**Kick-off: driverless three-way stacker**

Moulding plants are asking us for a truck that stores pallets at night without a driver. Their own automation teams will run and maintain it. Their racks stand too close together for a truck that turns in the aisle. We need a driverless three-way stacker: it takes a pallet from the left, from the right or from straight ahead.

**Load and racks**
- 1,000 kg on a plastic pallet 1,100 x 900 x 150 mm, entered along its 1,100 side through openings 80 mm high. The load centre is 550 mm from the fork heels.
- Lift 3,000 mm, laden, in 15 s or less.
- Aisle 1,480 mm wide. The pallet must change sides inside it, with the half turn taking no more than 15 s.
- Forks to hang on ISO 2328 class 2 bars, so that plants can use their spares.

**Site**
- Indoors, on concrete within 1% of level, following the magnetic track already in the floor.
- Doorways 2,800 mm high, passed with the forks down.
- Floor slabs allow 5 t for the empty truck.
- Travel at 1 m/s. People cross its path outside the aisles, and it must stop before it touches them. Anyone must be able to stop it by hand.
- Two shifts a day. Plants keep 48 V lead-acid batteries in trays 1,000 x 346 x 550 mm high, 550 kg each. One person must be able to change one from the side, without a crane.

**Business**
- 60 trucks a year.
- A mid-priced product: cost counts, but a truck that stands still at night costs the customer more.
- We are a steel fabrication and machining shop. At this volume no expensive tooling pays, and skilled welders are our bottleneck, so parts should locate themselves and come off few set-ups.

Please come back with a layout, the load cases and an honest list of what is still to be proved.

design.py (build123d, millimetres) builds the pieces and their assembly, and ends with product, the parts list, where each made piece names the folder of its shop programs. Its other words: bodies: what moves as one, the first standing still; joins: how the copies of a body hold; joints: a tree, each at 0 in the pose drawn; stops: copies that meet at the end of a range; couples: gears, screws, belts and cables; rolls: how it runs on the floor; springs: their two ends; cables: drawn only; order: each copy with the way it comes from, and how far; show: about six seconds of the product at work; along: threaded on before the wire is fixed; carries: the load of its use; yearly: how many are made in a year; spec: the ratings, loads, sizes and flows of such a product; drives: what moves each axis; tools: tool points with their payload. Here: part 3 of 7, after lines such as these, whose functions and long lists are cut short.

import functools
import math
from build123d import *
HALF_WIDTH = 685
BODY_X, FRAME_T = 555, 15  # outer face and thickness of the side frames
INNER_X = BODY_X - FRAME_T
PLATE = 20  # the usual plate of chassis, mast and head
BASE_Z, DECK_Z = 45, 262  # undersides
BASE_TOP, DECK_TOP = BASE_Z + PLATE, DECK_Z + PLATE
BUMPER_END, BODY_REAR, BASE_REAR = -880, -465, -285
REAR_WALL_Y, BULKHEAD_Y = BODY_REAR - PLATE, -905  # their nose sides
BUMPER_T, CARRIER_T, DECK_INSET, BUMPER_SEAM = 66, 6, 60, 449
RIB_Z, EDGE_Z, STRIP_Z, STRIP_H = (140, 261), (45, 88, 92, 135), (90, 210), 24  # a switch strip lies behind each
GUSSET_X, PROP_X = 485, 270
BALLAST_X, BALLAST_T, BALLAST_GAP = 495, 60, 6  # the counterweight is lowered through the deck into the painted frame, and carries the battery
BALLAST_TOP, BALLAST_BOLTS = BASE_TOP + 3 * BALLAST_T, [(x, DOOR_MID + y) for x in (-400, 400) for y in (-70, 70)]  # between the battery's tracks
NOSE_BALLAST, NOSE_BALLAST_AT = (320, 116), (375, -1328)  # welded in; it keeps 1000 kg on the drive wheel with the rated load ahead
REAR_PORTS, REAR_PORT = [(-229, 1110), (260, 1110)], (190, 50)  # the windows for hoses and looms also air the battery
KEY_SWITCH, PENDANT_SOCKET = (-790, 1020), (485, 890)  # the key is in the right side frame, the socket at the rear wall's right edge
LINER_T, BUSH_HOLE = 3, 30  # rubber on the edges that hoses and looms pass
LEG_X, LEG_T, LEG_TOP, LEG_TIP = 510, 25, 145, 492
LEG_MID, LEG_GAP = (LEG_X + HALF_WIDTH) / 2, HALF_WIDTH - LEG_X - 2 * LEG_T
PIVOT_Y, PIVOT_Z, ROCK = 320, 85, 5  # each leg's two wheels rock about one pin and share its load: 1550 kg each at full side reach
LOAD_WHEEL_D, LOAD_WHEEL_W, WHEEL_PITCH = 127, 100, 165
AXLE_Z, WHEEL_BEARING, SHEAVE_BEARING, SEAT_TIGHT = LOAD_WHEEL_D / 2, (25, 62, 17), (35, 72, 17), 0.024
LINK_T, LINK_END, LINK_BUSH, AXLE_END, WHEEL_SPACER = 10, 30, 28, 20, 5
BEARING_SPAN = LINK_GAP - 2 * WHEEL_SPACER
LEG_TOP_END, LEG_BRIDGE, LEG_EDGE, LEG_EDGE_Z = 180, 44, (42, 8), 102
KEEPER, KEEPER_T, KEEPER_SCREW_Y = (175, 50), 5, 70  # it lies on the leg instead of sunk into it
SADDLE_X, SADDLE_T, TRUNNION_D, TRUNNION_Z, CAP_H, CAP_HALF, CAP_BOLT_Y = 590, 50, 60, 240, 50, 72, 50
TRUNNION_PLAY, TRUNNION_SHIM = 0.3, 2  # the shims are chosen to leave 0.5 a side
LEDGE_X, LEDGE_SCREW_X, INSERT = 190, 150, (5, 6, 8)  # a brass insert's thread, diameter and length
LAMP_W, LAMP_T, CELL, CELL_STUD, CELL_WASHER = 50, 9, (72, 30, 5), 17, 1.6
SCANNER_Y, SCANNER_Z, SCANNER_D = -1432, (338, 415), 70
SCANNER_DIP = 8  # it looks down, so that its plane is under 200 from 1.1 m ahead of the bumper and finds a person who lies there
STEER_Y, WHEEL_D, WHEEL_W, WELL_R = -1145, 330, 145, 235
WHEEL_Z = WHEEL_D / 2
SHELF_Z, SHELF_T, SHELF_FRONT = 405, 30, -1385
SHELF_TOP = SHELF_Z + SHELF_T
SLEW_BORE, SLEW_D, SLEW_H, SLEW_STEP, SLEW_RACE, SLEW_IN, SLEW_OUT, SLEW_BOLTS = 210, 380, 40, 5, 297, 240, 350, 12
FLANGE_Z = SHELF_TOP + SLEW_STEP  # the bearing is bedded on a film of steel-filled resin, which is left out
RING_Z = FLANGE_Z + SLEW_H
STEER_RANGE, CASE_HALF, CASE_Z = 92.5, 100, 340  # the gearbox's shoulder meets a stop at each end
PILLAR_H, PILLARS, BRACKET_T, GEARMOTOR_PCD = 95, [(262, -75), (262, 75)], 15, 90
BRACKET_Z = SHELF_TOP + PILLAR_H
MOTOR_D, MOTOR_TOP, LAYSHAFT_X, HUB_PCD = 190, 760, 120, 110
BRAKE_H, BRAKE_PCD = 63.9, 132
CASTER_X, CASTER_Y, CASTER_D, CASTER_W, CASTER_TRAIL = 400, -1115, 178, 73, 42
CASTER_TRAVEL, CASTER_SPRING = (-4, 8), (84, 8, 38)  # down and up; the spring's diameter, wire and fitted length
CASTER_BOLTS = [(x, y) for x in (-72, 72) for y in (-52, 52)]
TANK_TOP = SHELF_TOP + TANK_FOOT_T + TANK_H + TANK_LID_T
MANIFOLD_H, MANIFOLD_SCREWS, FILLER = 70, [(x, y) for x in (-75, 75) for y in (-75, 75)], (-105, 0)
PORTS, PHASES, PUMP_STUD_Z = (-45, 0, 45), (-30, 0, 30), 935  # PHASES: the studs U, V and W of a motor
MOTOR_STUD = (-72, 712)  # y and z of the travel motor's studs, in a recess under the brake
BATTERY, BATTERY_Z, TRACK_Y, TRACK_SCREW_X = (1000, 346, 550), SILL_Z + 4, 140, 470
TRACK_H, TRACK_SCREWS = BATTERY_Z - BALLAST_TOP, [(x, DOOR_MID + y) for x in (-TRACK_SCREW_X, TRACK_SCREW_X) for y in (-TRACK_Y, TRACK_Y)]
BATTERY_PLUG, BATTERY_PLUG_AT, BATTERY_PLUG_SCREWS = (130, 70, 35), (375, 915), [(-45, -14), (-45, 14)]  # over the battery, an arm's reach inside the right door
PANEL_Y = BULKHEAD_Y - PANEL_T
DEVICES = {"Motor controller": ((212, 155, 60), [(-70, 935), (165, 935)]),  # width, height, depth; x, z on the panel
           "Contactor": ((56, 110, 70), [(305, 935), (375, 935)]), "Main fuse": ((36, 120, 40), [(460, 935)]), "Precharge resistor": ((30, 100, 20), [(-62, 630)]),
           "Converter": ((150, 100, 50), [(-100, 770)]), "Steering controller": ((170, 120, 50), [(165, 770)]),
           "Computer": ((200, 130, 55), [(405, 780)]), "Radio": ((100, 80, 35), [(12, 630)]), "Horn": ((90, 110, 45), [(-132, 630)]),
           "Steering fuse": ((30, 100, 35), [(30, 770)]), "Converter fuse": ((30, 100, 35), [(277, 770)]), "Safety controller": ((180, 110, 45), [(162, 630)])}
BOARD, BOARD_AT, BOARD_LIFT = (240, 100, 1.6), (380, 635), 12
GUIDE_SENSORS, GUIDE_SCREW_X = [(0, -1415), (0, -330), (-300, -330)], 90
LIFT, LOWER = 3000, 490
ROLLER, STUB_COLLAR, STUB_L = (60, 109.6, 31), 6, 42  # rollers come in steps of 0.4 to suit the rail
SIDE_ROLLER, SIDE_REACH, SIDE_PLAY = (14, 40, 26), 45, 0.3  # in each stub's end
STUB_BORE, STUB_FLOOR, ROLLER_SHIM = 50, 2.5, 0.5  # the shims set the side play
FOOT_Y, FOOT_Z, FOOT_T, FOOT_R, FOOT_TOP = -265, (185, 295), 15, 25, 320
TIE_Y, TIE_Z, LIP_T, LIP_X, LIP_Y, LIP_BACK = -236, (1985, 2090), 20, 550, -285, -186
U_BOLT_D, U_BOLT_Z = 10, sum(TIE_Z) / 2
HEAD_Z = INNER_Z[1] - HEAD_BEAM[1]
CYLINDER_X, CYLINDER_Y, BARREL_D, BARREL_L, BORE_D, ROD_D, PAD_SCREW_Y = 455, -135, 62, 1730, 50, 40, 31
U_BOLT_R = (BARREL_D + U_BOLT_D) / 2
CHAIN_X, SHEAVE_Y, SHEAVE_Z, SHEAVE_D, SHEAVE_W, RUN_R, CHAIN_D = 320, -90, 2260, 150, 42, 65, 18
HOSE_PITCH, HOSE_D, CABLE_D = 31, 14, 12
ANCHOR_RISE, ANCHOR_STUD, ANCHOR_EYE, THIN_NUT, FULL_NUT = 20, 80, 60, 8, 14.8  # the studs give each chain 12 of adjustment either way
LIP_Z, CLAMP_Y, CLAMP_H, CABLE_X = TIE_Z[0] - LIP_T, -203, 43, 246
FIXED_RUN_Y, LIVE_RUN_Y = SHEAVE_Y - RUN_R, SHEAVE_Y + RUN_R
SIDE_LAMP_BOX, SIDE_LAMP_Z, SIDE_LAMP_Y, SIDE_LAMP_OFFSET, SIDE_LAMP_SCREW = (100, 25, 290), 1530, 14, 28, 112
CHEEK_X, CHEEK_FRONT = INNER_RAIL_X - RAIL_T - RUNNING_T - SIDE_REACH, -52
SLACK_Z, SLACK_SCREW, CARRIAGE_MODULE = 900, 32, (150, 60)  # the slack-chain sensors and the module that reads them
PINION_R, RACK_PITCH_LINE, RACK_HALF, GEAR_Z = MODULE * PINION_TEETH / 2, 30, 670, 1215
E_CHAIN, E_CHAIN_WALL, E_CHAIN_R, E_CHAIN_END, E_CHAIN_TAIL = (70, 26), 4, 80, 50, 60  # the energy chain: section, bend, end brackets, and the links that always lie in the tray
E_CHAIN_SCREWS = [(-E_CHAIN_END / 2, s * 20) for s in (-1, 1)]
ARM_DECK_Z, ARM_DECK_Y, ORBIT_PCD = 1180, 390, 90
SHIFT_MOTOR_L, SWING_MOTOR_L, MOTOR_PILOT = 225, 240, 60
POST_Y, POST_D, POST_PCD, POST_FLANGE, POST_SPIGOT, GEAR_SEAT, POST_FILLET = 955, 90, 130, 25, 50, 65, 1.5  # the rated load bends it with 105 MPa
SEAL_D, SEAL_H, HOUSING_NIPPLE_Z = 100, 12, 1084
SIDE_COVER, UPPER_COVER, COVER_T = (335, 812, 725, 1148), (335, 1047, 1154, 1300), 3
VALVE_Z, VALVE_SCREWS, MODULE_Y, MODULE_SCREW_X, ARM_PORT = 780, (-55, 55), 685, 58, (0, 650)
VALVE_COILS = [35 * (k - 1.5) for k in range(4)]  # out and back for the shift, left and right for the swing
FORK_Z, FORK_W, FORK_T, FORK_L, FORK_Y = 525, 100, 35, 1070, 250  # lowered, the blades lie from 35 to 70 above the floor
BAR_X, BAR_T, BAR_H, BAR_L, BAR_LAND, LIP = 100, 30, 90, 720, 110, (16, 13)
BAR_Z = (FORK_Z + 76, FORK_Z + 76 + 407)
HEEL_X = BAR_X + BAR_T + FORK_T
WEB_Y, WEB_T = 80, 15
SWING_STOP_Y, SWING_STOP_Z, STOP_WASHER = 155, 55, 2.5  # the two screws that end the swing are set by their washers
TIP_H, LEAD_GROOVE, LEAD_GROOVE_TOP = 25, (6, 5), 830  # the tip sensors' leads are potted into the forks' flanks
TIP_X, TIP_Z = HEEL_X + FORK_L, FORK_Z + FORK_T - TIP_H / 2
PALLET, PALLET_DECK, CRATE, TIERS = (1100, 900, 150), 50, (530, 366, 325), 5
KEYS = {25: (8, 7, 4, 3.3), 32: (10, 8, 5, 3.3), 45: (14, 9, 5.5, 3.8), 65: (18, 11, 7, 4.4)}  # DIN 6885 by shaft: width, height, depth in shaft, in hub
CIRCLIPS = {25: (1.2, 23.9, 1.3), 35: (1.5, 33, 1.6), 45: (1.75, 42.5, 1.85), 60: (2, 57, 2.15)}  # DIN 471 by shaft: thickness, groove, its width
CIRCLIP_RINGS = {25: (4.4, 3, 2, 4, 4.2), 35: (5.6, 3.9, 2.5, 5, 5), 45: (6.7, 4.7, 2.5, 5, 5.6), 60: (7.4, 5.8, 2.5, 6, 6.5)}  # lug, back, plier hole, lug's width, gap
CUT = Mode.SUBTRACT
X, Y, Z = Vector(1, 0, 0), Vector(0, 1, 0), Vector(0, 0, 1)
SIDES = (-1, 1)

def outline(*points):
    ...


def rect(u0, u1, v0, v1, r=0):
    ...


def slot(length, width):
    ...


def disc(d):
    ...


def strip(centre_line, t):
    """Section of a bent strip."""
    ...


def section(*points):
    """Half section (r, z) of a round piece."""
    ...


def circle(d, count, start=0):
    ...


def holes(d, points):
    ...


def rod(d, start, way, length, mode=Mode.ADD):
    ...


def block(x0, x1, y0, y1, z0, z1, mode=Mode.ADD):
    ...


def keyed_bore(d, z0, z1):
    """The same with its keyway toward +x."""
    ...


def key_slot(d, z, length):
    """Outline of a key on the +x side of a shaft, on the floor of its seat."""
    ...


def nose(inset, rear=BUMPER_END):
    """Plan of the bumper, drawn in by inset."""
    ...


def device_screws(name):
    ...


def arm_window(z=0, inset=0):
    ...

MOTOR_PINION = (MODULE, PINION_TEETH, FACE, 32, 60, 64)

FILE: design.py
def make_bar_post():
    with BuildPart() as p:
        extrude(rect(-35, 35, BAR_Z[0] + BAR_H, BAR_Z[1] - BAR_H), PLATE, Z)
    return p.part


def make_carrier_top():
    with BuildPart() as p:
        y = WEB_Y + WEB_T + 8
        extrude(outline((-84, -y, 40), (BAR_X, -y), (BAR_X, y), (-84, y, 40)), PLATE, Z)
        Hole(POST_SPIGOT / 2)
        holes(17.5, circle(POST_PCD, 8, 22.5))
    return p.part


def make_carrier_web():
    with BuildPart() as p:
        top = BAR_Z[1] - PLATE
        extrude(outline((-55, top), (-55, top - 60, 10), (BAR_X - 40, BAR_Z[0] + 15, 10), (BAR_X, BAR_Z[0] + 15), (BAR_X, top)), WEB_T, Z)
    return p.part


# ======== Standard parts
@functools.cache
def make_screw(standard, d, length):
    across = {3: 5.5, 4: 7, 5: 8.5, 6: 10, 8: 13, 10: 16, 12: 18, 14: 21, 16: 24, 20: 30}.get(d)
    with BuildPart() as p:
        revolve(section((0, -length), (0.42 * d, -length), (d / 2, 0.08 * d - length), (d / 2, 0), (0, 0)), Axis.Z)
        if standard == "ISO4762":
            rod(across, (0, 0, 0), Z, d)
        elif standard == "ISO4017":
            with BuildSketch():
                RegularPolygon(across / 2, 6, major_radius=False)
            extrude(amount={8: 5.3, 10: 6.4, 12: 7.5, 14: 8.8, 16: 10, 20: 12.5}[d])
        elif standard != "ISO4026":  # button and pan heads
            r, h = {3: (2.85, 1.65), 4: (3.8, 2.2), 4.8: (4.75, 3.7), 5: (4.75, 2.75), 6: (5.25, 3.3), 8: (7, 4.4)}[d]
            revolve(section((0, 0), (r, 0), (r, 0.3 * h), (0.8 * r, 0.7 * h), (0.45 * r, h), (0, h)), Axis.Z)
        if standard != "ISO4017":
            with BuildSketch(Plane.XY.offset(p.part.bounding_box().max.Z)):
                RegularPolygon((0.4 if standard == "ISO4762" else 0.25) * d, 6, major_radius=False)
            extrude(amount=-0.4 * d, mode=CUT)
    return p.part


@functools.cache
def make_nut(d, across, height):
    with BuildPart() as p:
        with BuildSketch():
            RegularPolygon(across / 2, 6, major_radius=False)
            Circle(d / 2, mode=CUT)
        extrude(amount=height)
    return p.part


@functools.cache
def make_circlip(d):
    (t, groove, _), (lug, back, hole, wide, gap) = CIRCLIPS[d], CIRCLIP_RINGS[d]
    inner, across = groove / 2, gap / 2 + wide / 2
    with BuildPart() as p:
        with BuildSketch() as flat:
            with Locations((0, 0.2 * back)):
                Circle(inner + 0.8 * back)
            with Locations((-across, -0.6 * inner), (across, -0.6 * inner)):
                Rectangle(wide, inner + lug, align=(Align.CENTER, Align.MAX))
            Circle(inner + lug, mode=Mode.INTERSECT)
            Circle(inner, mode=CUT)
            Rectangle(gap, inner + 2 * lug, align=(Align.CENTER, Align.MAX), mode=CUT)
            fillet(flat.vertices(), 0.15 * back)
            with Locations(*[(s * across, -math.sqrt((inner + lug - hole) ** 2 - across**2)) for s in SIDES]):
                Circle(hole / 2, mode=CUT)
        extrude(amount=t)
    return p.part


def make_key(d, length):
    with BuildPart() as p:
        extrude(key_slot(d, 0, length), KEYS[d][1], X)
    return p.part


@functools.cache
def make_bearing_ring(bore, d, width, outer):
    split_r = bore / 2 + 0.16 * (d - bore)
    with BuildPart() as p:
        seat = (d if outer else bore) / 2
        revolve(section((split_r, 0), (seat, 0, 1), (seat, width, 1), (split_r, width)), Axis.Z)
    return p.part


TAPER_BORE = 90  # bore
TAPER_OD = 125  # outside diameter
TAPER_T = 23  # width in all
TAPER_B = 23  # width of the inner ring
TAPER_CW = 18  # width of the outer ring
TAPER_RI = 1.5  # inner ring: corner radius at the back, smallest
TAPER_RO = 1.5  # outer ring: corner radius at the back, smallest
TAPER_ROLLER = 8  # roller diameter, middle
TAPER_N = 36  # rollers
TAPER_ANGLE = 12.85  # outer raceway from the axis
TAPER_LEAN = 11.985  # roller axis from the shaft's axis
TAPER_APEX = -248.1  # height where the cones meet
TAPER_S = 264.7  # from there to the roller's middle
TAPER_SHOULDER = 115  # bore of the housing behind the outer ring


def make_taper_outer_ring():
    slope = math.tan(math.radians(TAPER_ANGLE))
    with BuildPart() as ring:
        Cylinder(TAPER_OD / 2, TAPER_CW, align=(Align.CENTER, Align.CENTER, Align.MIN))
        fillet(ring.edges().filter_by(GeomType.CIRCLE).sort_by(Axis.Z)[0], TAPER_RO)
        Cone(0.04 - TAPER_APEX * slope, 0.04 + (TAPER_CW - TAPER_APEX) * slope, TAPER_CW, align=(Align.CENTER, Align.CENTER, Align.MIN), mode=Mode.SUBTRACT)
    return ring.part


def make_taper_inner_ring():
    half = math.radians(TAPER_ANGLE - TAPER_LEAN)  # the roller's own taper
    slope = math.tan(math.radians(TAPER_LEAN) - half)
    long = 0.68 * TAPER_B
    low, high = TAPER_T - 0.87 * TAPER_B, TAPER_T - 0.19 * TAPER_B  # the raceway lies between two ribs
    r_low, r_high = (low - TAPER_APEX) * slope + 0.05, (high - TAPER_APEX) * slope + 0.05
    cage = (TAPER_BORE + TAPER_OD) / 4 + 0.2 * TAPER_ROLLER
    flare = 0.41 * TAPER_B * math.tan(math.radians(TAPER_LEAN))
    with BuildPart() as ring:
        with Locations((0, 0, (low + high) / 2)):
            Cone(cage - flare, cage + flare, 0.82 * TAPER_B)
            Cone(cage - flare - 0.12 * TAPER_ROLLER, cage + flare - 0.12 * TAPER_ROLLER, 0.82 * TAPER_B, mode=Mode.SUBTRACT)
        with Locations(*[Rot(0, 0, 360 * k / TAPER_N) * Pos(0, 0, TAPER_APEX) * Rot(0, TAPER_LEAN, 0) * Pos(0, 0, TAPER_S) for k in range(TAPER_N)]):
            Cone((TAPER_S - long / 2) * math.tan(half), (TAPER_S + long / 2) * math.tan(half), long)
        with BuildSketch(Plane.XZ):
            Polygon((TAPER_BORE / 2, TAPER_T - TAPER_B), (r_low + 0.12 * TAPER_ROLLER, TAPER_T - TAPER_B), (r_low + 0.12 * TAPER_ROLLER, low), (r_low, low), (r_high, high),
                    (r_high + 0.35 * TAPER_ROLLER, high), (r_high + 0.35 * TAPER_ROLLER, TAPER_T), (TAPER_BORE / 2, TAPER_T), align=None)
        revolve(axis=Axis.Z)
        fillet(ring.edges().filter_by(GeomType.CIRCLE).group_by(Axis.Z)[-1].sort_by(SortBy.RADIUS)[0], TAPER_RI)
    return ring.part


def ring(bore, d, t):
    with BuildPart() as p:
        rod(d, (0, 0, 0), Z, t)
        Hole(bore / 2)
    return p.part


def make_trunnion_shim():
    return ring(TRUNNION_D, 75, TRUNNION_SHIM)


def make_roller_shim():
    return ring(37, 47, ROLLER_SHIM)


def make_rocker_bush():
    return ring(25.03, LINK_BUSH + 0.04, LINK_T)


def make_stop_washer():
    return ring(13, 24, STOP_WASHER)


def make_drain_ring():
    return ring(16, 21, 1.5)


def make_post_seal():
    """Its back is on z = 0, and the lip looks at the bearing."""
    r, lip = TAPER_OD / 2 - 0.01, SEAL_D / 2
    with BuildPart() as p:
        revolve(section((lip + 1.5, 0), (r, 0), (r, SEAL_H - 1), (r - 1, SEAL_H), (r - 2.5, SEAL_H), (r - 2.5, 2.5), (lip + 4, 2.5), (lip + 4, 10), (lip + 1.5, 10), (lip, 8)), Axis.Z)
    return p.part


U_BOLT_L = LIP_X - CYLINDER_X + 13


def make_u_bolt():
    """The barrel's axis is y."""
    with BuildPart() as p:
        revolve(Pos(U_BOLT_R, 0) * disc(U_BOLT_D), Axis.Y, 180)
        for s in SIDES:
            rod(U_BOLT_D, (s * U_BOLT_R, 0, 0), Z, U_BOLT_L)
    return p.part


def make_drain_plug():
    with BuildPart() as p:
        revolve(section((0, -12), (7, -12), (8, -11), (8, 0), (10.5, 0), (10.5, 2.5), (10, 3), (0, 3)), Axis.Z)
        with BuildSketch(Plane.XY.offset(3)):
            RegularPolygon(4, 6, major_radius=False)
        extrude(amount=-7.5, mode=CUT)
    return p.part


def make_level_glass():
    with BuildPart() as p:
        with BuildSketch():
            RegularPolygon(12, 6, major_radius=False)
        extrude(amount=8)
        rod(20, (0, 0, 0), -Z, 9)
        rod(17, (0, 0, 6), Z, 2, CUT)
    return p.part


UNION_ENDS = (-PLATE - 16, 24)


def make_hose_union():
    low, high = UNION_ENDS
    with BuildPart() as p:
        with BuildSketch():
            RegularPolygon(12, 6, major_radius=False)
        extrude(amount=8)
        revolve(section((0, low), (8, low), (8, -PLATE), (10, -PLATE), (10, 8), (8, 8), (8, high), (0, high)), Axis.Z)
        Hole(4)
    return p.part


def make_cell_washer():  # 2 thick before it is squeezed
    return ring(6, 14, CELL_WASHER)


def make_ledge_insert():
    with BuildPart() as p:
        rod(INSERT[1], (0, 0, 0), -Z, INSERT[2])
        Hole(INSERT[0] / 2)
    return p.part


def make_dowel():  # h8, set in the bridge with retaining compound
    with BuildPart() as p:
        rod(19.98, (0, 0, 0), Z, 2 * PLATE)
        chamfer(p.edges().filter_by(GeomType.CIRCLE), 2)
    return p.part


GREASE_NIPPLE_D = 6  # thread, major diameter
GREASE_NIPPLE_DEEP = 5.5  # length of the thread
GREASE_NIPPLE_AF = 7  # hexagon, across flats
GREASE_NIPPLE_BODY = 3  # height of the hexagon
GREASE_NIPPLE_ANGLE = 0  # the head's lean from the thread's axis
GREASE_NIPPLE_Z = 3  # height at which the head's axis leaves the thread's
GREASE_NIPPLE_OUT = 0  # along the head's axis to its foot
GREASE_NIPPLE_HEAD = 6.5  # diameter of the head's bead, which the coupler grips


def make_grease_nipple_nipple():
    lean = math.radians(GREASE_NIPPLE_ANGLE)
    along = (math.sin(lean), 0, math.cos(lean))
    with BuildPart() as nipple:
        Cylinder(GREASE_NIPPLE_D / 2, GREASE_NIPPLE_DEEP, align=(Align.CENTER, Align.CENTER, Align.MAX))
        chamfer(nipple.edges().group_by(Axis.Z)[0], 0.6)
        with BuildSketch():
            RegularPolygon(GREASE_NIPPLE_AF / 2, 6, major_radius=False, rotation=30)  # a flat faces +x
        extrude(amount=GREASE_NIPPLE_BODY)
        with BuildSketch(Plane(origin=(0, 0, GREASE_NIPPLE_Z), x_dir=(along[2], 0, -along[0]), z_dir=(0, -1, 0))):  # half the head
            f = GREASE_NIPPLE_OUT
            Polygon((0, 0), (3, 0), (3, f), (2.45, f + 1.4), (2.45, f + 2.8), (GREASE_NIPPLE_HEAD / 2, f + 3.8), (GREASE_NIPPLE_HEAD / 2, f + 4.9), (1.6, f + 7.5), (0, f + 7.5), align=None)
        revolve(axis=Axis((0, 0, GREASE_NIPPLE_Z), along))
        with Locations(Plane(origin=(0, 0, GREASE_NIPPLE_Z), x_dir=(along[2], 0, -along[0]), z_dir=along).offset(GREASE_NIPPLE_OUT + 7.5)):
            Cylinder(1, 1, mode=Mode.SUBTRACT)
            with Locations((0, 0, -0.9)):
                Sphere(0.9)  # the ball that closes it
        with Locations((0, 0, -GREASE_NIPPLE_DEEP)):
            Cylinder(1.25, GREASE_NIPPLE_DEEP + GREASE_NIPPLE_Z, align=(Align.CENTER, Align.CENTER, Align.MIN), mode=Mode.SUBTRACT)
    return nipple.part


def make_gland():
    with BuildPart() as p:
        with BuildSketch():
            RegularPolygon(12, 6, major_radius=False)
        extrude(amount=18)
        revolve(section((0, -PLATE), (10, -PLATE), (10, 18), (11.5, 18), (11.5, 24, 3), (0, 24)), Axis.Z)
        Hole(HOSE_D / 2)
    return p.part


def liner(opening):
    """A rubber channel round an opening in a plate; opening(inset) is its outline."""
    with BuildPart() as p:
        extrude(opening(0), PLATE, Z)
        for z, lip in ((-LINER_T, 5), (PLATE, 2)):
            extrude(Plane.XY.offset(z) * opening(-lip), LINER_T, Z)
        extrude(opening(LINER_T), 2 * PLATE, Z, both=True, mode=CUT)
    return p.part


def make_port_liner():
    return liner(lambda inset: slot(REAR_PORT[0] - 2 * inset, REAR_PORT[1] - 2 * inset))


def make_window_liner():
    return liner(lambda inset: arm_window(0, inset))


def make_grommet():
    return liner(lambda inset: disc(BUSH_HOLE - 2 * inset))


def make_post_nut():
    with BuildPart() as p:
        rod(80, (0, 0, 0), Z, 11)
        Hole(30)
        with PolarLocations(40, 4):
            Box(6, 7, 22, mode=CUT)
        rod(5, (28, 28, 5.5), -X - Y, 3, CUT)  # its locking screw
    return p.part


@functools.cache
def make_roller_stud(d, width, stud, length, collar=None):
    with BuildPart() as p:
        revolve(section((0, -length), (stud / 2, -length), (stud / 2, 0), (0.36 * d, 0), (0.36 * d, 3), (0.3 * d, 3), (0.3 * d, width - 1), (0.36 * d, width - 1), (0.36 * d, width + 2), (0, width + 2)), Axis.Z)
        if collar:
            rod(collar[0], (collar[2], 0, 0), -Z, collar[1])
    return p.part


@functools.cache
def make_roller_ring(d, width, *_):
    half = [(0.3 * d + 0.03, 3.05), (0.36 * d + 0.3, 3.05), (0.36 * d + 0.3, 1), (d / 2 - 1, 1), (d / 2, 2)]
    with BuildPart() as p:
        revolve(section(*half, *[(r, width + 2 - z) for r, z in half[::-1]]), Axis.Z)
    return p.part


# ======== Bought units: running gear
@functools.cache
def make_load_wheel():
    seat, shoulder = (WHEEL_BEARING[1] - SEAT_TIGHT) / 2, BEARING_SPAN / 2 - WHEEL_BEARING[2]
    half = [(27, shoulder), (seat, shoulder), (seat, LOAD_WHEEL_W / 2), (LOAD_WHEEL_D / 2 - 4, LOAD_WHEEL_W / 2), (LOAD_WHEEL_D / 2, LOAD_WHEEL_W / 2 - 4)]
    with BuildPart() as p:
        revolve(section(*[(r, -z) for r, z in half[::-1]], *half), Axis.Z)
    return p.part


SIDE_ROLLER_Z = SIDE_REACH - SIDE_PLAY - SIDE_ROLLER[1] / 2


def make_side_roller_holder():
    (pin, d, width), low = SIDE_ROLLER, STUB_FLOOR + ROLLER_SHIM
    with BuildPart() as p:
        rod(STUB_BORE - 0.05, (0, 0, low), Z, STUB_L - low)
        block(-width / 2 - 0.1, width / 2 + 0.1, -d / 2 - 0.5, d / 2 + 0.5, SIDE_ROLLER_Z - d / 2 - 0.5, STUB_L, CUT)
        rod(pin, (-width / 2 - 1, 0, SIDE_ROLLER_Z), X, width + 2)
    return p.part


def make_side_roller():
    pin, d, width = SIDE_ROLLER
    with BuildPart() as p:
        Cylinder(d / 2, width)
        chamfer(p.edges().filter_by(GeomType.CIRCLE), 1)
        Hole(pin / 2 + 0.03)
    return p.part


CASTER_SEAT = -10 - CASTER_SPRING[2]  # where the spring stands on the head
CASTER_CROWN = CASTER_SEAT - 10


def make_caster_plate():
    with BuildPart() as p:
        extrude(rect(-90, 90, -70, 70, 12), 10, -Z)
        revolve(section((0, -10), (20, -10), (20, CASTER_SEAT + 4), (24, CASTER_SEAT + 4), (24, CASTER_SEAT), (0, CASTER_SEAT)), Axis.Z)
        holes(13.5, CASTER_BOLTS)
    return p.part


def make_caster_head():
    """Slides on the plate's pin, and carries the swivel."""
    (down, up), crown = CASTER_TRAVEL, CASTER_CROWN
    top, roof, floor = -10 - up, CASTER_SEAT + 4 - down, CASTER_SEAT - up - 0.5
    with BuildPart() as p:
        revolve(section((20.05, top), (31, top), (31, CASTER_SEAT), (52, CASTER_SEAT), (52, crown), (20, crown), (20, crown - 12.2), (30, crown - 12.2), (30, crown - 18), (0, crown - 18),
                        (0, floor), (24.2, floor), (24.2, roof), (20.05, roof)), Axis.Z)
    return p.part


def make_caster_spring():
    d, wire, length = CASTER_SPRING
    return ring(d - 2 * wire, d, length)


CASTER_AXLE = CASTER_D / 2 - DECK_Z


def make_caster_fork():
    w, top = CASTER_W / 2 + 0.5, CASTER_CROWN - 0.1
    with BuildPart() as p:
        extrude(Plane.YZ * outline((-52, top), (-52, top - 40), (CASTER_TRAIL - 24, CASTER_AXLE - 22, 18), (CASTER_TRAIL + 24, CASTER_AXLE - 22, 18), (CASTER_TRAIL + 24, top)), w + 10, X, both=True)
        block(-w, w, -60, 80, -DECK_Z, CASTER_CROWN - 12, CUT)
        rod(40.2, (0, 0, top), -Z, 15, CUT)
        rod(25, (-w, CASTER_TRAIL, CASTER_AXLE), X, 2 * w)
    return p.part


def make_caster_wheel():
    with BuildPart() as p:
        Cylinder(CASTER_D / 2, CASTER_W)
        chamfer(p.edges().filter_by(GeomType.CIRCLE), 5)
        Hole(12.55)
    return p.part


def make_slew_outer_ring():
    r, h = SLEW_RACE / 2 + 0.2, (SLEW_H + SLEW_STEP) / 2
    with BuildPart() as p:
        revolve(section((r, 0), (SLEW_D / 2, 0), (SLEW_D / 2, SLEW_H), (r, SLEW_H), (r, h + 11), (r + 11, h), (r, h - 11)), Axis.Z)
        with Locations((0, 0, SLEW_H)), PolarLocations(SLEW_OUT / 2, SLEW_BOLTS, 15):
            CounterBoreHole(6.75, 10, 13)
    return p.part


def make_slew_inner_ring():
    r, h = SLEW_RACE / 2, (SLEW_H - SLEW_STEP) / 2
    with BuildPart() as p:
        revolve(section((SLEW_BORE / 2, 0), (r, 0), (r, h - 11.1), (r + 11.1, h), (r, h + 11.1), (r, SLEW_H), (SLEW_BORE / 2, SLEW_H)), Axis.Z)
        holes(13.5, circle(SLEW_IN, SLEW_BOLTS))
    return p.part


def make_gearbox_case():
    with BuildPart() as p:
        rod(270, (0, 0, SHELF_Z - 8), Z, FLANGE_Z - SHELF_Z + 8)
        rod(SLEW_BORE - 0.1, (0, 0, FLANGE_Z), Z, SLEW_H + 14)  # this pilot centres the ring gear too
        rod(MOTOR_D + 0.2, (0, 0, FLANGE_Z + 8), Z, SLEW_H + 6, CUT)
        extrude(Plane.XY.offset(CASE_Z) * rect(-CASE_HALF, LAYSHAFT_X + CASE_HALF, -CASE_HALF, CASE_HALF, CASE_HALF - 5), 58, Z)
        extrude(Plane.XY.offset(WHEEL_Z) * rect(80, 190, -65, 65, 20), 180, Z)
        rod(220, (80, 0, WHEEL_Z), X, 110)
        rod(120, (24, 0, WHEEL_Z), X, 56)
        rod(186, (LAYSHAFT_X, 0, 348), Z, 38, CUT)  # rooms of the gears, and the shafts' bearings
        rod(62, (0, 0, 348), Z, 38, CUT)
        rod(200, (98, 0, WHEEL_Z), X, 68, CUT)
        rod(35.1, (LAYSHAFT_X, 0, 255), Z, 137, CUT)
        rod(60.1, (0, 0, WHEEL_Z), X, 182, CUT)
        rod(60, (0, 0, 380), Z, 80, CUT)
        for x, y in circle(SLEW_IN, SLEW_BOLTS):
            rod(12, (x, y, FLANGE_Z), -Z, 26, CUT)
    return p.part


def make_drive_motor():
    r, low = MOTOR_D / 2, FLANGE_Z + 8
    with BuildPart() as p:
        revolve(section((17.55, low), (r, low), (r, MOTOR_TOP), (12.55, MOTOR_TOP), (12.55, MOTOR_TOP - 24.8), (56, MOTOR_TOP - 24.8), (56, low + 24.8), (17.55, low + 24.8)), Axis.Z)
        with Locations((0, 0, (low + MOTOR_TOP) / 2)), PolarLocations(r, 24):
            Box(10, 8, 230, mode=CUT)  # cooling ribs
        for x, y in circle(BRAKE_PCD, 3, 90):
            rod(6, (x, y, MOTOR_TOP), -Z, 16, CUT)
        y, z = MOTOR_STUD
        block(-r, r, -r, y, z - 30, z + 30, CUT)
        for x in PHASES:
            rod(14, (x, y, z), -Y, 16)
    return p.part


def make_drive_rotor():
    low, top = FLANGE_Z + 33, MOTOR_TOP - 25
    with BuildPart() as p:
        revolve(section((0, 352), (28, 352), (28, 382), (17.5, 382), (17.5, low), (26, low), (26, low + 30), (55, low + 30), (55, top - 30), (22, top - 30), (22, top), (12.5, top), (12.5, MOTOR_TOP + 85), (0, MOTOR_TOP + 85)), Axis.Z)
        extrude(key_slot(25, MOTOR_TOP + 22, 22), KEYS[25][1], X)
    return p.part


def make_layshaft():
    with BuildPart() as p:
        revolve(section((0, 232), (13, 232), (17.5, 262), (17.5, 348.2), (30, 348.2), (30, 352), (91, 352), (91, 382), (30, 382), (30, 385.8), (17.5, 385.8), (17.5, 391), (0, 391)), Axis.Z)
    return p.part


def make_wheel_shaft():
    with BuildPart() as p:
        revolve(section((0, -8), (35, -8), (35, 0), (72, 0), (72, 23.8), (30, 23.8), (30, 145), (62, 145), (66, LAYSHAFT_X + 14), (96, LAYSHAFT_X + 18.5), (96, 160), (45, 165.8), (30, 165.8), (30, 180), (0, 180)), Axis.Z)
        for x, y in circle(HUB_PCD, 6):
            rod(12, (x, y, 0), Z, 24, CUT)
    return p.part


def make_drive_wheel():
    r, w = WHEEL_D / 2, WHEEL_W / 2
    with BuildPart() as p:
        revolve(section((35.05, -18), (118, -18), (122, -w), (r, -w, 8), (r, w, 8), (122, w), (118, 0), (35.05, 0)), Axis.Z)
        holes(13.5, circle(HUB_PCD, 6))
    return p.part


def make_brake():
    with BuildPart() as p:
        revolve(section((21.5, 0), (74, 0), (74, BRAKE_H), (21.5, BRAKE_H), (21.5, 19.1), (60, 19.1), (60, 8.9), (21.5, 8.9)), Axis.Z)
        holes(6.4, circle(BRAKE_PCD, 3, 90))
        for s in SIDES:
            rod(4, (s * 36, 0, BRAKE_H), -Z, 12, CUT)
            rod(10, (s * 72, 0, 30), X * s, 10)
        revolve(section((77, 24), (82, 24), (82, 36), (77, 36)), Axis.Z, 180)  # the bail and handle that release it for towing
        rod(8, (0, 80, 30), Z, 80)
    return p.part


def make_brake_disc():
    with BuildPart() as p:
        revolve(section((0, 9), (59.5, 9), (59.5, 19), (21, 19), (21, 34), (0, 34)), Axis.Z)
        keyed_bore(25, 9, 34)
    return p.part


def make_travel_encoder():
    with BuildPart() as p:
        extrude(rect(-44, 44, -12, 12, 8), 4, Z)
        rod(58, (0, 0, 0), Z, 36)
        rod(26, (0, 0, 0), Z, 24, CUT)
        holes(4.5, [(s * 36, 0) for s in SIDES])
    return p.part


def make_steering_motor():
    with BuildPart() as p:
        revolve(section((12.55, -8), (25.1, -8), (25.1, 0), (55, 0), (55, 110), (45, 116), (45, 250), (38, 250), (38, 285), (29, 285), (29, 315), (0, 315), (0, 40.1), (20.1, 40.1), (20.1, 19.9), (12.55, 19.9)), Axis.Z)
        for x, y in circle(GEARMOTOR_PCD, 4, 45):
            rod(8, (x, y, 0), Z, 20, CUT)
    return p.part


def output_shaft(d, end, key):
    """Keyed shaft of a motor whose face is z = 0; it points toward -z."""
    with BuildPart() as p:
        revolve(section((0, -end), (d / 2 - 1, -end), (d / 2, 1 - end), (d / 2, 20), (20, 20), (20, 40), (0, 40)), Axis.Z)
        extrude(key_slot(d, key / 2 + 2 - end, key), KEYS[d][1], X)
    return p.part


def make_steering_shaft():
    return output_shaft(25, BRACKET_Z + BRACKET_T - RING_Z - 1, 38)


# ======== Bought units: hydraulics
def make_power_pack():
    with BuildPart() as p:
        block(-88, 88, -88, 88, 0, MANIFOLD_H)
        holes(9, MANIFOLD_SCREWS)
        for x in PORTS:
            rod(36, (x, -88, MANIFOLD_H / 2), -Y, 60)  # valve coils
        rod(60, (88, 20, MANIFOLD_H / 2), X, 90)  # return filter
        rod(22, (88, -50, MANIFOLD_H / 2), X, 45)  # load pressure sensor
        rod(24, (-88, -50, MANIFOLD_H / 2), -X, 20)  # knob that lets the forks down by hand
        extrude(rect(-42, 42, -45, 45, 18), 110, -Z)  # pump, suction pipe and strainer
        rod(22, (0, 0, -110), -Z, 100)
        rod(80, (0, 0, -210), -Z, 45)
        revolve(section((0, MANIFOLD_H), (85, MANIFOLD_H), (85, MANIFOLD_H + 290, 12), (0, MANIFOLD_H + 290)), Axis.Z)
        for y in PHASES:
            rod(14, (70, y, PUMP_STUD_Z - TANK_TOP), X, 30)
    return p.part


def make_filler_cap():
    with BuildPart() as p:
        revolve(section((0, -10), (10, -10), (10, 0), (14, 0), (14, 28, 4), (0, 28)), Axis.Z)
    return p.part


def make_flow_valve():
    with BuildPart() as p:
        block(-40, 40, -22, 22, 0, 50)
        holes(9, [(s * 28, 0) for s in SIDES])
    return p.part


PISTON_L, PISTON_Z = 50, 40  # the piston's length, and its height in the barrel at rest


def make_cylinder_barrel():
    r, gland = BARREL_D / 2, PISTON_Z + PISTON_L + LIFT / 2
    with BuildPart() as p:
        revolve(section((8, 0), (r, 0), (r, BARREL_L - 3), (r - 3, BARREL_L), (ROD_D / 2 + 0.05, BARREL_L), (ROD_D / 2 + 0.05, gland), (BORE_D / 2, gland), (BORE_D / 2, PISTON_Z), (0, PISTON_Z), (0, 28), (8, 28)), Axis.Z)
    return p.part


ROD_L = HEAD_Z - PLATE - FOOT_TOP - PISTON_Z - LOWER / 2


def make_cylinder_rod():
    with BuildPart() as p:
        revolve(section((0, 0), (BORE_D / 2 - 0.05, 0), (BORE_D / 2 - 0.05, PISTON_L), (ROD_D / 2, PISTON_L), (ROD_D / 2, ROD_L), (8, ROD_L), (8, ROD_L - 28), (0, ROD_L - 28)), Axis.Z)
    return p.part


def make_chain_anchor():
    with BuildPart() as p:
        block(-15, 15, -10, 10, 0, ANCHOR_EYE)
        for x in (-6.7, 0, 6.7):  # for the three inner plates and the 7.94 pin of a BL634
            block(x - 1.75, x + 1.75, -10, 10, ANCHOR_EYE - 22, ANCHOR_EYE, CUT)
        rod(7.94, (-17, 0, ANCHOR_EYE - 10), X, 34)
        rod(16, (0, 0, 0), -Z, ANCHOR_STUD)
    return p.part

def clamp(d, lanes):
    """Hangs under the tie lip."""
    with BuildPart() as p:
        w = max(lanes) + 15
        block(-w, w, CLAMP_Y, FIXED_RUN_Y + 12, -CLAMP_H, -15)
        holes(d, [(x, FIXED_RUN_Y) for x in lanes])
        block(-30, 30, CLAMP_Y - 10, CLAMP_Y + 10, -CLAMP_H, 0)
        holes(9, [(s * 20, CLAMP_Y) for s in SIDES])
    return p.part


def make_hose_clamp():
    return clamp(HOSE_D, (-HOSE_PITCH, 0, HOSE_PITCH))


def make_cable_clamp():
    return clamp(CABLE_D, (0,))


def head_motor(*body):
    """Pilot and flange at z = 0; body is the rest of its outline."""
    pilot = MOTOR_PILOT / 2 - 0.02
    with BuildPart() as p:
        revolve(section((16.05, -8), (pilot - 0.5, -8), (pilot, -7), (pilot, 0), (58, 0), *body, (0, 40.1), (20.1, 40.1), (20.1, 19.9), (16.05, 19.9)), Axis.Z)
        for x, y in circle(ORBIT_PCD, 4, 45):
            rod(12, (x, y, 0), Z, 24, CUT)
    return p.part


def make_orbit_motor():
    return head_motor((58, 115), (50, 119), (50, SHIFT_MOTOR_L, 6), (0, SHIFT_MOTOR_L))


def make_swing_motor():
    return head_motor((58, 105), (52, 108), (52, 150), (45, 153), (45, SWING_MOTOR_L, 6), (0, SWING_MOTOR_L))


def make_orbit_shaft():
    return output_shaft(32, GEAR_Z + MOTOR_PINION[-1] - ARM_DECK_Z, 56)


def make_head_valve():
    with BuildPart() as p:
        block(-70, 70, -70, 0, -50, 50)
        for x in VALVE_SCREWS:
            rod(8, (x, 0, 0), -Y, 20, CUT)
        for x in VALVE_COILS:
            rod(32, (x, -35, -50), -Z, 55)
        for x in PORTS:
            rod(24, (x, -70, -20), -Y, 28)  # the swing's reducing valve between its two port reliefs
    return p.part


def make_head_module():
    with BuildPart() as p:
        block(-66, 66, -55, 55, 0, 4)
        block(-48, 48, -55, 55, 0, 45)
        holes(4.5, [(s * MODULE_SCREW_X, 0) for s in SIDES])
    return p.part


def make_chain_bend():
    """The links of the energy chain in and before its bend; z is the bend's axis, and the tray lies toward -y."""
    (w, h), wall, links = E_CHAIN, E_CHAIN_WALL, 8
    inner, outer = E_CHAIN_R - h / 2, E_CHAIN_R + h / 2
    with BuildPart() as p:
        for s in SIDES:
            side = Plane.YZ * rect(-outer, -inner, *sorted((s * w / 2, s * (w / 2 - wall))), 1.5)
            revolve(side, Axis.Z, 180)
            extrude(side, E_CHAIN_TAIL, -X)
        for r in (inner + wall / 2, outer - wall / 2 - 0.2):
            with PolarLocations(r, links, 90 / links - 90, 180):
                Box(wall, 10, w - wall)
            with Locations((-E_CHAIN_TAIL / 2, -r)), GridLocations(E_CHAIN_TAIL / 2, 0, 2, 1):
                Box(10, wall, w - wall)
    return p.part


def make_chain_end():
    w, h = E_CHAIN
    with BuildPart() as p:
        extrude(Plane.YZ * rect(-w / 2, w / 2, 0, h, 1.5), E_CHAIN_END, -X)
        block(-E_CHAIN_END, 0, E_CHAIN_WALL - w / 2, w / 2 - E_CHAIN_WALL, 2, h, CUT)
        holes(5.5, E_CHAIN_SCREWS)
    return p.part


# ======== Bought units: electrics
def make_battery():
    w, d, h = BATTERY
    with BuildPart() as p:
        block(-w / 2, w / 2, -d / 2, d / 2, 0, h - 6)
        with Locations((0, 0, h - 3)), GridLocations(82, 168, 12, 2):
            Box(78, 160, 6)  # 24 cells
            with Locations((0, 0, 8)):
                Cylinder(15, 10)
        for y in (-135, 135):
            with Locations((0, y, h + 4)), GridLocations(164, 0, 6, 1):
                Box(110, 22, 8)
    return p.part


def make_battery_plug():
    """The truck's half is screwed down; the battery's half has the handle, and pulls off toward -x."""
    w, h, depth = BATTERY_PLUG
    with BuildPart() as p:
        extrude(rect(-w / 2, w / 2, -h / 2, h / 2, 4), depth, Z)
        block(-1, 1, -h / 2, h / 2, depth - 2, depth, CUT)
        holes(6.6, [(-x, y) for x, y in BATTERY_PLUG_SCREWS])
        for s in SIDES:
            rod(10, (15 - w / 2, s * 25, depth), Z, 35)
        rod(14, (15 - w / 2, -h / 2, depth + 35), Y, h)
    return p.part


def make_roller_track():
    with BuildPart() as p:
        y = BATTERY[1] / 2 - TRACK_Y + 1
        block(-BALLAST_X, BALLAST_X, -25, y + 4, 0, 4)
        block(-BALLAST_X, BALLAST_X, y, y + 4, 0, TRACK_H + 25)
        block(-BALLAST_X, BALLAST_X, -25, -21, 0, TRACK_H - 8)
        for k in range(-4, 5):
            rod(26, (k * 105, -21, TRACK_H - 13), Y, y + 21)
        holes(9, [(s * TRACK_SCREW_X, 0) for s in SIDES])
    return p.part


def device_studs(name):
    """Power terminals on a device's face."""
    return {"Motor controller": [(-75, 30), (-75, -30), (0, 0), (36, 0), (72, 0)], "Steering controller": [(-55, 22), (-55, -22), (45, 0)],
            "Contactor": [(0, 22), (0, -22)], "Main fuse": [(0, 26), (0, -26)], "Steering fuse": [(0, 22), (0, -22)], "Converter fuse": [(0, 22), (0, -22)],
            "Precharge resistor": [(0, 22), (0, -22)]}.get(name, [])


@functools.cache
def make_device(name):
    (w, h, depth), _ = DEVICES[name]
    with BuildPart() as p:
        extrude(rect(-w / 2, w / 2, -h / 2, h / 2, 4), 4, Z)
        extrude(rect(-w / 2, w / 2, 16 - h / 2, h / 2 - 16, 6), depth, Z)
        holes(5.5, device_screws(name))
        for x, y in device_studs(name):
            rod(16, (x, y, depth), Z, 10)
    return p.part


def make_board_spacer():
    with BuildPart() as p:
        with BuildSketch():
            RegularPolygon(2.75, 6, major_radius=False)
        extrude(amount=BOARD_LIFT)
        rod(3, (0, 0, 0), -Z, 6)
        rod(3, (0, 0, BOARD_LIFT), -Z, 8, CUT)
    return p.part


STOP_D = 22  # threaded body in the hole
STOP_COLLAR = 29.5  # collar diameter
STOP_COLLAR_H = 11  # collar height
STOP_HEAD = 40  # mushroom head diameter
STOP_HEAD_H = 19  # head height
STOP_RISE = 39  # head's top above the panel
STOP_TRAVEL = 5  # travel to the latch
STOP_PANEL = 2  # panel thickness that it is drawn for
STOP_MAX_PANEL = 5  # thickest panel
STOP_NUT = 29  # fixing ring diameter
STOP_NUT_H = 6  # fixing ring height
STOP_DEEP = 47  # depth behind the panel's front
STOP_BLOCK_W = 10  # width of one contact block
STOP_BLOCK_L = 38  # length of the contact blocks
STOP_BLOCKS = 2  # contact blocks side by side
STOP_SCREW = 5.5  # head of a terminal screw, turned from behind
KEY_DEEP = 42  # the key switch's depth behind the panel's front


def make_stop_body():
    with BuildPart() as body:
        Cylinder(STOP_COLLAR / 2, STOP_COLLAR_H, align=(Align.CENTER, Align.CENTER, Align.MIN))
        fillet(body.edges().group_by(Axis.Z)[-1], 1.2)
        Cylinder(STOP_D / 2, STOP_MAX_PANEL + STOP_NUT_H + 2, rotation=(180, 0, 0), align=(Align.CENTER, Align.CENTER, Align.MIN))
        with Locations((0, 0, STOP_COLLAR_H)):
            Cylinder(0.41 * STOP_D + 0.15, 2 * STOP_TRAVEL + 2, mode=Mode.SUBTRACT)  # the head's stem slides here
    return body.part


def make_stop_head():
    with BuildPart() as head:
        with Locations((0, 0, STOP_RISE - STOP_HEAD_H / 2)):
            Cylinder(STOP_HEAD / 2, STOP_HEAD_H)
        fillet(head.edges().group_by(Axis.Z)[-1], 0.5 * STOP_HEAD_H)
        fillet(head.edges().group_by(Axis.Z)[0], 1.5)
        with Locations((0, 0, STOP_COLLAR_H - 0.8)):
            Cylinder(0.41 * STOP_D, STOP_RISE - STOP_COLLAR_H - 2, align=(Align.CENTER, Align.CENTER, Align.MIN))
        with BuildSketch(Plane.XY.offset(STOP_RISE)):  # arrows that show the way to turn
            for a in (0, 120, 240):
                SlotArc(CenterArc((0, 0), 0.19 * STOP_HEAD, a, 60), 0.035 * STOP_HEAD)
                with Locations(Location((0.19 * STOP_HEAD * math.cos(math.radians(a)), 0.19 * STOP_HEAD * math.sin(math.radians(a)), 0), (0, 0, a + 30))):
                    RegularPolygon(0.07 * STOP_HEAD, 3)
        extrude(amount=-0.7, mode=Mode.SUBTRACT)
    return head.part


def make_stop_nut():
    with BuildPart() as nut:
        with Locations((0, 0, -STOP_PANEL - STOP_NUT_H / 2)):
            Cylinder(STOP_NUT / 2, STOP_NUT_H)
            with PolarLocations(STOP_NUT / 2, 12):
                Cylinder(0.05 * STOP_NUT, STOP_NUT_H, mode=Mode.SUBTRACT)
            Cylinder(STOP_D / 2, STOP_NUT_H, mode=Mode.SUBTRACT)
    return nut.part


def make_stop_contacts():
    top = -STOP_MAX_PANEL - STOP_NUT_H - 2
    with BuildPart() as contacts:
        with Locations((0, 0, top - 3)):
            Box(STOP_COLLAR, STOP_COLLAR, 6)  # coupling on the body's end
        fillet(contacts.edges().filter_by(Axis.Z), 2)
        with Locations((0, 0, (top - 6 - STOP_DEEP) / 2)):
            with GridLocations(STOP_BLOCK_W, 0, STOP_BLOCKS, 1):
                Box(STOP_BLOCK_W - 0.3, STOP_BLOCK_L, STOP_DEEP + top - 6)
        with GridLocations(STOP_BLOCK_W, STOP_BLOCK_L, STOP_BLOCKS, 2):
            with Locations((0, 0, 8 - STOP_DEEP)):
                Box(4.5, 12, 4.5, mode=Mode.SUBTRACT)  # the wire goes in at the block's end
        with GridLocations(STOP_BLOCK_W, STOP_BLOCK_L - 10, STOP_BLOCKS, 2):
            with Locations((0, 0, -STOP_DEEP)):
                Cylinder(STOP_SCREW / 2 + 0.5, 6, mode=Mode.SUBTRACT)
            with Locations((0, 0, 2.2 - STOP_DEEP)):
                Cylinder(STOP_SCREW / 2, 2.4)  # terminal screw, sunk
            with Locations((0, 0, 1 - STOP_DEEP)):
                Box(STOP_SCREW, 1, 1.6, mode=Mode.SUBTRACT)
    return contacts.part


def make_key_switch():
    with BuildPart() as p:
        revolve(section((0, -KEY_DEEP), (STOP_D / 2, -KEY_DEEP), (STOP_D / 2, 0), (STOP_COLLAR / 2, 0), (STOP_COLLAR / 2, STOP_COLLAR_H, 2), (0, STOP_COLLAR_H)), Axis.Z)
        block(-1, 1, -4.5, 4.5, 0, STOP_COLLAR_H, CUT)
    return p.part


def make_pendant_socket():
    with BuildPart() as p:
        revolve(section((0, -KEY_DEEP), (STOP_D / 2, -KEY_DEEP), (STOP_D / 2, 0), (STOP_COLLAR / 2, 0), (STOP_COLLAR / 2, 3), (12, 3), (12, 16, 2), (0, 16)), Axis.Z)
    return p.part


def make_door_latch():
    with BuildPart() as p:
        extrude(rect(-22, 22, -18, 18, 5), 6, Z)
        rod(8, (0, 0, 0), -Z, 16)
        block(-10, 10, -2, 2, 3, 6, CUT)
    return p.part


def make_scanner():
    with BuildPart() as p:
        (z0, z1), r = SCANNER_Z, SCANNER_D / 2
        h, lean = (z1 - z0) / 2, Pos(0, 0, (z0 + z1) / 2) * Rot(SCANNER_DIP, 0, 0)
        revolve(lean * section((0, -h), (r - 6, -h, 5), (r - 2, -2), (r, 0), (r, h, 5), (0, h)), Axis.Z.located(lean))
        back = SHELF_FRONT - SCANNER_Y
        block(-r + 4, r - 4, 0, back, z0 + 44, z1 - 6)
        block(-62, 62, back - 4, back, z0 + 40, SHELF_TOP - 4)
        for s in SIDES:
            rod(6.6, (s * 52, back, SHELF_Z + SHELF_T / 2), -Y, 4, CUT)
    return p.part


def make_leg_scanner():
    """On the leg's inner face, x = 0; it looks under the travelling load."""
    with BuildPart() as p:
        block(0, 4, -KEEPER_SCREW_Y - 12, KEEPER_SCREW_Y + 12, -15, 15)
        extrude(Plane.XY.offset(-35) * rect(0, 88, -40, 40, 6), 50, Z)
        with Locations((48, 0, 35)):
            Cone(32, 37, 40)
        for s in SIDES:
            rod(9, (0, s * KEEPER_SCREW_Y, 0), X, 4, CUT)
    return p.part


def make_leg_edge():
    (h, t), w = LEG_EDGE, HALF_WIDTH - LEG_X - 10
    with BuildPart() as p:
        extrude(rect(-w / 2, w / 2, -h / 2, h / 2, 6), t, Z)
        fillet(p.edges().group_by(Axis.Z)[-1], t / 2)
    return p.part


def make_slack_sensor():
    with BuildPart() as p:
        block(-15, 15, -SLACK_SCREW - 7, SLACK_SCREW + 7, 0, 4)
        extrude(rect(-15, 15, -20, 20, 3), CHEEK_X - PLATE - CHAIN_X - CHAIN_D, Z)
        holes(5.5, [(0, s * SLACK_SCREW) for s in SIDES])
    return p.part


def make_switch_strip():
    with BuildPart() as p:
        extrude(strip(nose(BUMPER_T - 2, BUMPER_END - 10), 4), STRIP_H / 2, Z, both=True)
    return p.part


def make_guide_sensor():
    with BuildPart() as p:
        block(-100, 100, -16, 16, -4, 0)
        block(-80, 80, -16, 16, -17, 0)
        holes(6.6, [(s * GUIDE_SCREW_X, 0) for s in SIDES])
    return p.part


def make_earth_strap():
    with BuildPart() as p:
        block(-14, 14, -14, 10, -4, 0)
        block(-14, 14, -14, -10, -BASE_Z, 0)
        Hole(3.3)
    return p.part


def make_lamp_cell():
    with BuildPart() as p:
        extrude(rect(-CELL[0] / 2, CELL[0] / 2, -CELL[1] / 2, CELL[1] / 2, 4), CELL[2] + 1, Z)
        fillet(p.edges().group_by(Axis.Z)[-1], 2)
        rod(6, (0, 0, 0), -Z, CELL_STUD)
    return p.part


def make_side_lamp():
    with BuildPart() as p:
        block(-15, 15, -SIDE_LAMP_SCREW - 8, SIDE_LAMP_SCREW + 8, 0, 3)
        extrude(rect(-15, 15, -104, 104, 10), 18, Z)
        fillet(p.edges().group_by(Axis.Z)[-1], 8)
        holes(3.4, [(0, s * SIDE_LAMP_SCREW) for s in SIDES])
    return p.part


def make_height_encoder():
    with BuildPart() as p:
        block(-48, 48, -22, 22, 0, 4)
        rod(60, (0, -20, 33), Y, 40)
        holes(5.5, [(s * 40, 0) for s in SIDES])
    return p.part


# ======== Bought units: forks, and the load
def make_fork():
    face, (low, high), tip = BAR_X + BAR_T, BAR_Z, HEEL_X + FORK_L
    lip, w = face - LIP[0] - 0.5, FORK_W / 2
    with BuildPart() as p:
        extrude(Plane.XZ * outline((face, FORK_Z, 40), (HEEL_X + 500, FORK_Z), (tip, FORK_Z + FORK_T - TIP_H), (tip, FORK_Z + FORK_T), (HEEL_X, FORK_Z + FORK_T, 4), (HEEL_X, high + 45, 15), (face, high + 45)), w, Y, both=True)
        for z0, z1, claw in ((high, high + 30, high - LIP[1] + 1), (low - 1, low - 26, low + LIP[1] - 1)):
            block(lip - 16, face, -w, w, *sorted((z0, z1)))
            block(lip - 16, lip, -w, w, *sorted((z0, claw)))
        rod(12, (face - LIP[0] / 2, 0, high), Z, 30, CUT)
        for s in SIDES:
            rod(5, (tip, s * 30, TIP_Z), -X, 16, CUT)
            groove = strip([(face + FORK_T / 2, LEAD_GROOVE_TOP), (face + FORK_T / 2, TIP_Z, 12), (tip, TIP_Z)], LEAD_GROOVE[0])
            extrude(Plane.XZ.offset(s * w) * groove, LEAD_GROOVE[1], Y * s, mode=CUT)
    return p.part


def make_tip_sensor():
    with BuildPart() as p:
        extrude(rect(-FORK_W / 2, FORK_W / 2, -TIP_H / 2, TIP_H / 2, 4), 12, Z)
        block(-12, 12, -6, 6, 6, 12, CUT)
        with Locations(*[(s * 30, 0, 12) for s in SIDES]):
            CounterBoreHole(2.75, 4.75, 6)
    return p.part


def make_pallet():
    w, d, h = PALLET
    with BuildPart() as p:
        extrude(Plane.XY.offset(h - PALLET_DECK) * rect(-w / 2, w / 2, -d / 2, d / 2, 25), PALLET_DECK, Z)
        with Locations((0, 0, h / 2)), GridLocations(w / 2 - 70, d / 2 - 60, 3, 3):
            Box(130, 110, h)
        with Locations((0, 0, 10)), GridLocations(0, d / 2 - 60, 1, 3):
            Box(w - 10, 110, 20)
    return p.part


@functools.cache
def make_crate():
    w, d, h = CRATE[0] / 2 - 1, CRATE[1] / 2 - 1, CRATE[2]
    with BuildPart() as p:
        block(-w, w, -d, d, 0, h)
        for s in SIDES:
            block(28 - w, w - 28, *sorted((s * d, s * (d - 8))), 22, h - 42, CUT)
            block(*sorted((s * w, s * (w - 8))), 28 - d, d - 28, 22, h - 42, CUT)
            block(28 - w, w - 28, *sorted((s * (d - 3), s * (d - 8))), 148, 158)  # fold of the long wall
            block(*sorted((s * (w - 3), s * (w - 8))), -70, 70, 120, 240)  # card holder
            for x in (-115, 115):
                for z in (85, 220):
                    rod(112, (x, s * (d - 8), z), Y * -s, 6, CUT)
        block(18 - w, w - 18, 18 - d, d - 18, 5, h - 5, CUT)
    return p.part


# ======== Where the copies stand, and the body that each belongs to
COPIES = []


def place(body, piece, *where):
    for at in where:
        COPIES.append((f"{piece}-{sum(c[1] == piece for c in COPIES) + 1}", piece, body, at))


def placed(shape, piece):
    return [at * shape for _, name, _, at in COPIES if name == piece]


def aim(origin, way=Z, x_dir=None):
    return Location(Plane(origin=origin, z_dir=way, x_dir=x_dir))


def level(z, x=0, y=0):
    return Pos(x, y, z)


def lengthwise(x):
    """A plate drawn in y and z, from x toward +x."""
    return Location(Plane.YZ.offset(x))


def both_sides(outer, t, centre=0):
    return [lengthwise(centre - outer), lengthwise(centre + outer - t)]


def crosswise(y, t, x=0, z=0):
    """A plate drawn in x and z, from y to y + t."""
    return aim((x, y + t, z), -Y, X)


def screws(points, z, way=Z):
    return [aim((x, y, z), way) for x, y in points]


def side_screws(points, x, centre=0):
    return [aim((centre + s * x, y, z), X * s) for s in SIDES for y, z in points]


def on_panel(x, z, lift=0):
    return aim((x, PANEL_Y - lift, z), -Y, X)


FRAME = "frame"
KEY_SEAT, PENDANT_SEAT = aim((INNER_X, *KEY_SWITCH), X, Y), aim((PENDANT_SOCKET[0], BODY_REAR + COVER_T, PENDANT_SOCKET[1]), Y, X)
place(FRAME, "Base plate", level(BASE_Z))
place(FRAME, "Bumper carrier", level(BASE_Z))
place(FRAME, "Cross wall", crosswise(BUMPER_END - PLATE, PLATE))
place(FRAME, "Leg plate", *both_sides(LEG_X + LEG_T, LEG_T), *both_sides(HALF_WIDTH, LEG_T))
place(FRAME, "Leg top", *[level(LEG_TOP - PLATE, s * LEG_MID) for s in SIDES])
place(FRAME, "Leg floor", *[level(BASE_TOP, s * LEG_MID) for s in SIDES])
place(FRAME, "Leg tip", *[crosswise(LEG_TIP - PLATE, PLATE, s * LEG_MID) for s in SIDES])
place(FRAME, "Leg bridge", *[level(LEG_TOP - PLATE, s * LEG_MID, PIVOT_Y) for s in SIDES])
place(FRAME, "Rear wall", crosswise(REAR_WALL_Y, PLATE))
place(FRAME, "Gusset", *both_sides(GUSSET_X, PLATE))
place(FRAME, "Ballast plate", level(BASE_TOP), level(BASE_TOP + BALLAST_T))
place(FRAME, "Battery floor", level(BALLAST_TOP - BALLAST_T))
place(FRAME, "Nose ballast", *[level(BASE_TOP + k * BALLAST_T, s * NOSE_BALLAST_AT[0], NOSE_BALLAST_AT[1]) for k in range(3) for s in SIDES])
place(FRAME, "Ballast bolt", *screws(BALLAST_BOLTS, BALLAST_TOP))
place(FRAME, "Deck", level(DECK_Z))
place(FRAME, "Step cover", aim((0, BUMPER_END, 0), Y, -X), aim((0, REAR_WALL_Y, 0), -Y, X))
place(FRAME, "Bulkhead", crosswise(BULKHEAD_Y, PLATE))
place(FRAME, "Shelf prop", *both_sides(PROP_X, PLATE))
place(FRAME, "Drive shelf", level(SHELF_Z))
place(FRAME, "Steering stop", *[Pos(0, STEER_Y) * Rot(0, 0, s * STEER_RANGE) * crosswise(s * (CASE_HALF + PLATE / 2) - PLATE / 2, PLATE) for s in SIDES])
place(FRAME, "Side frame", lengthwise(-BODY_X))
place(FRAME, "Side frame right", lengthwise(INNER_X))
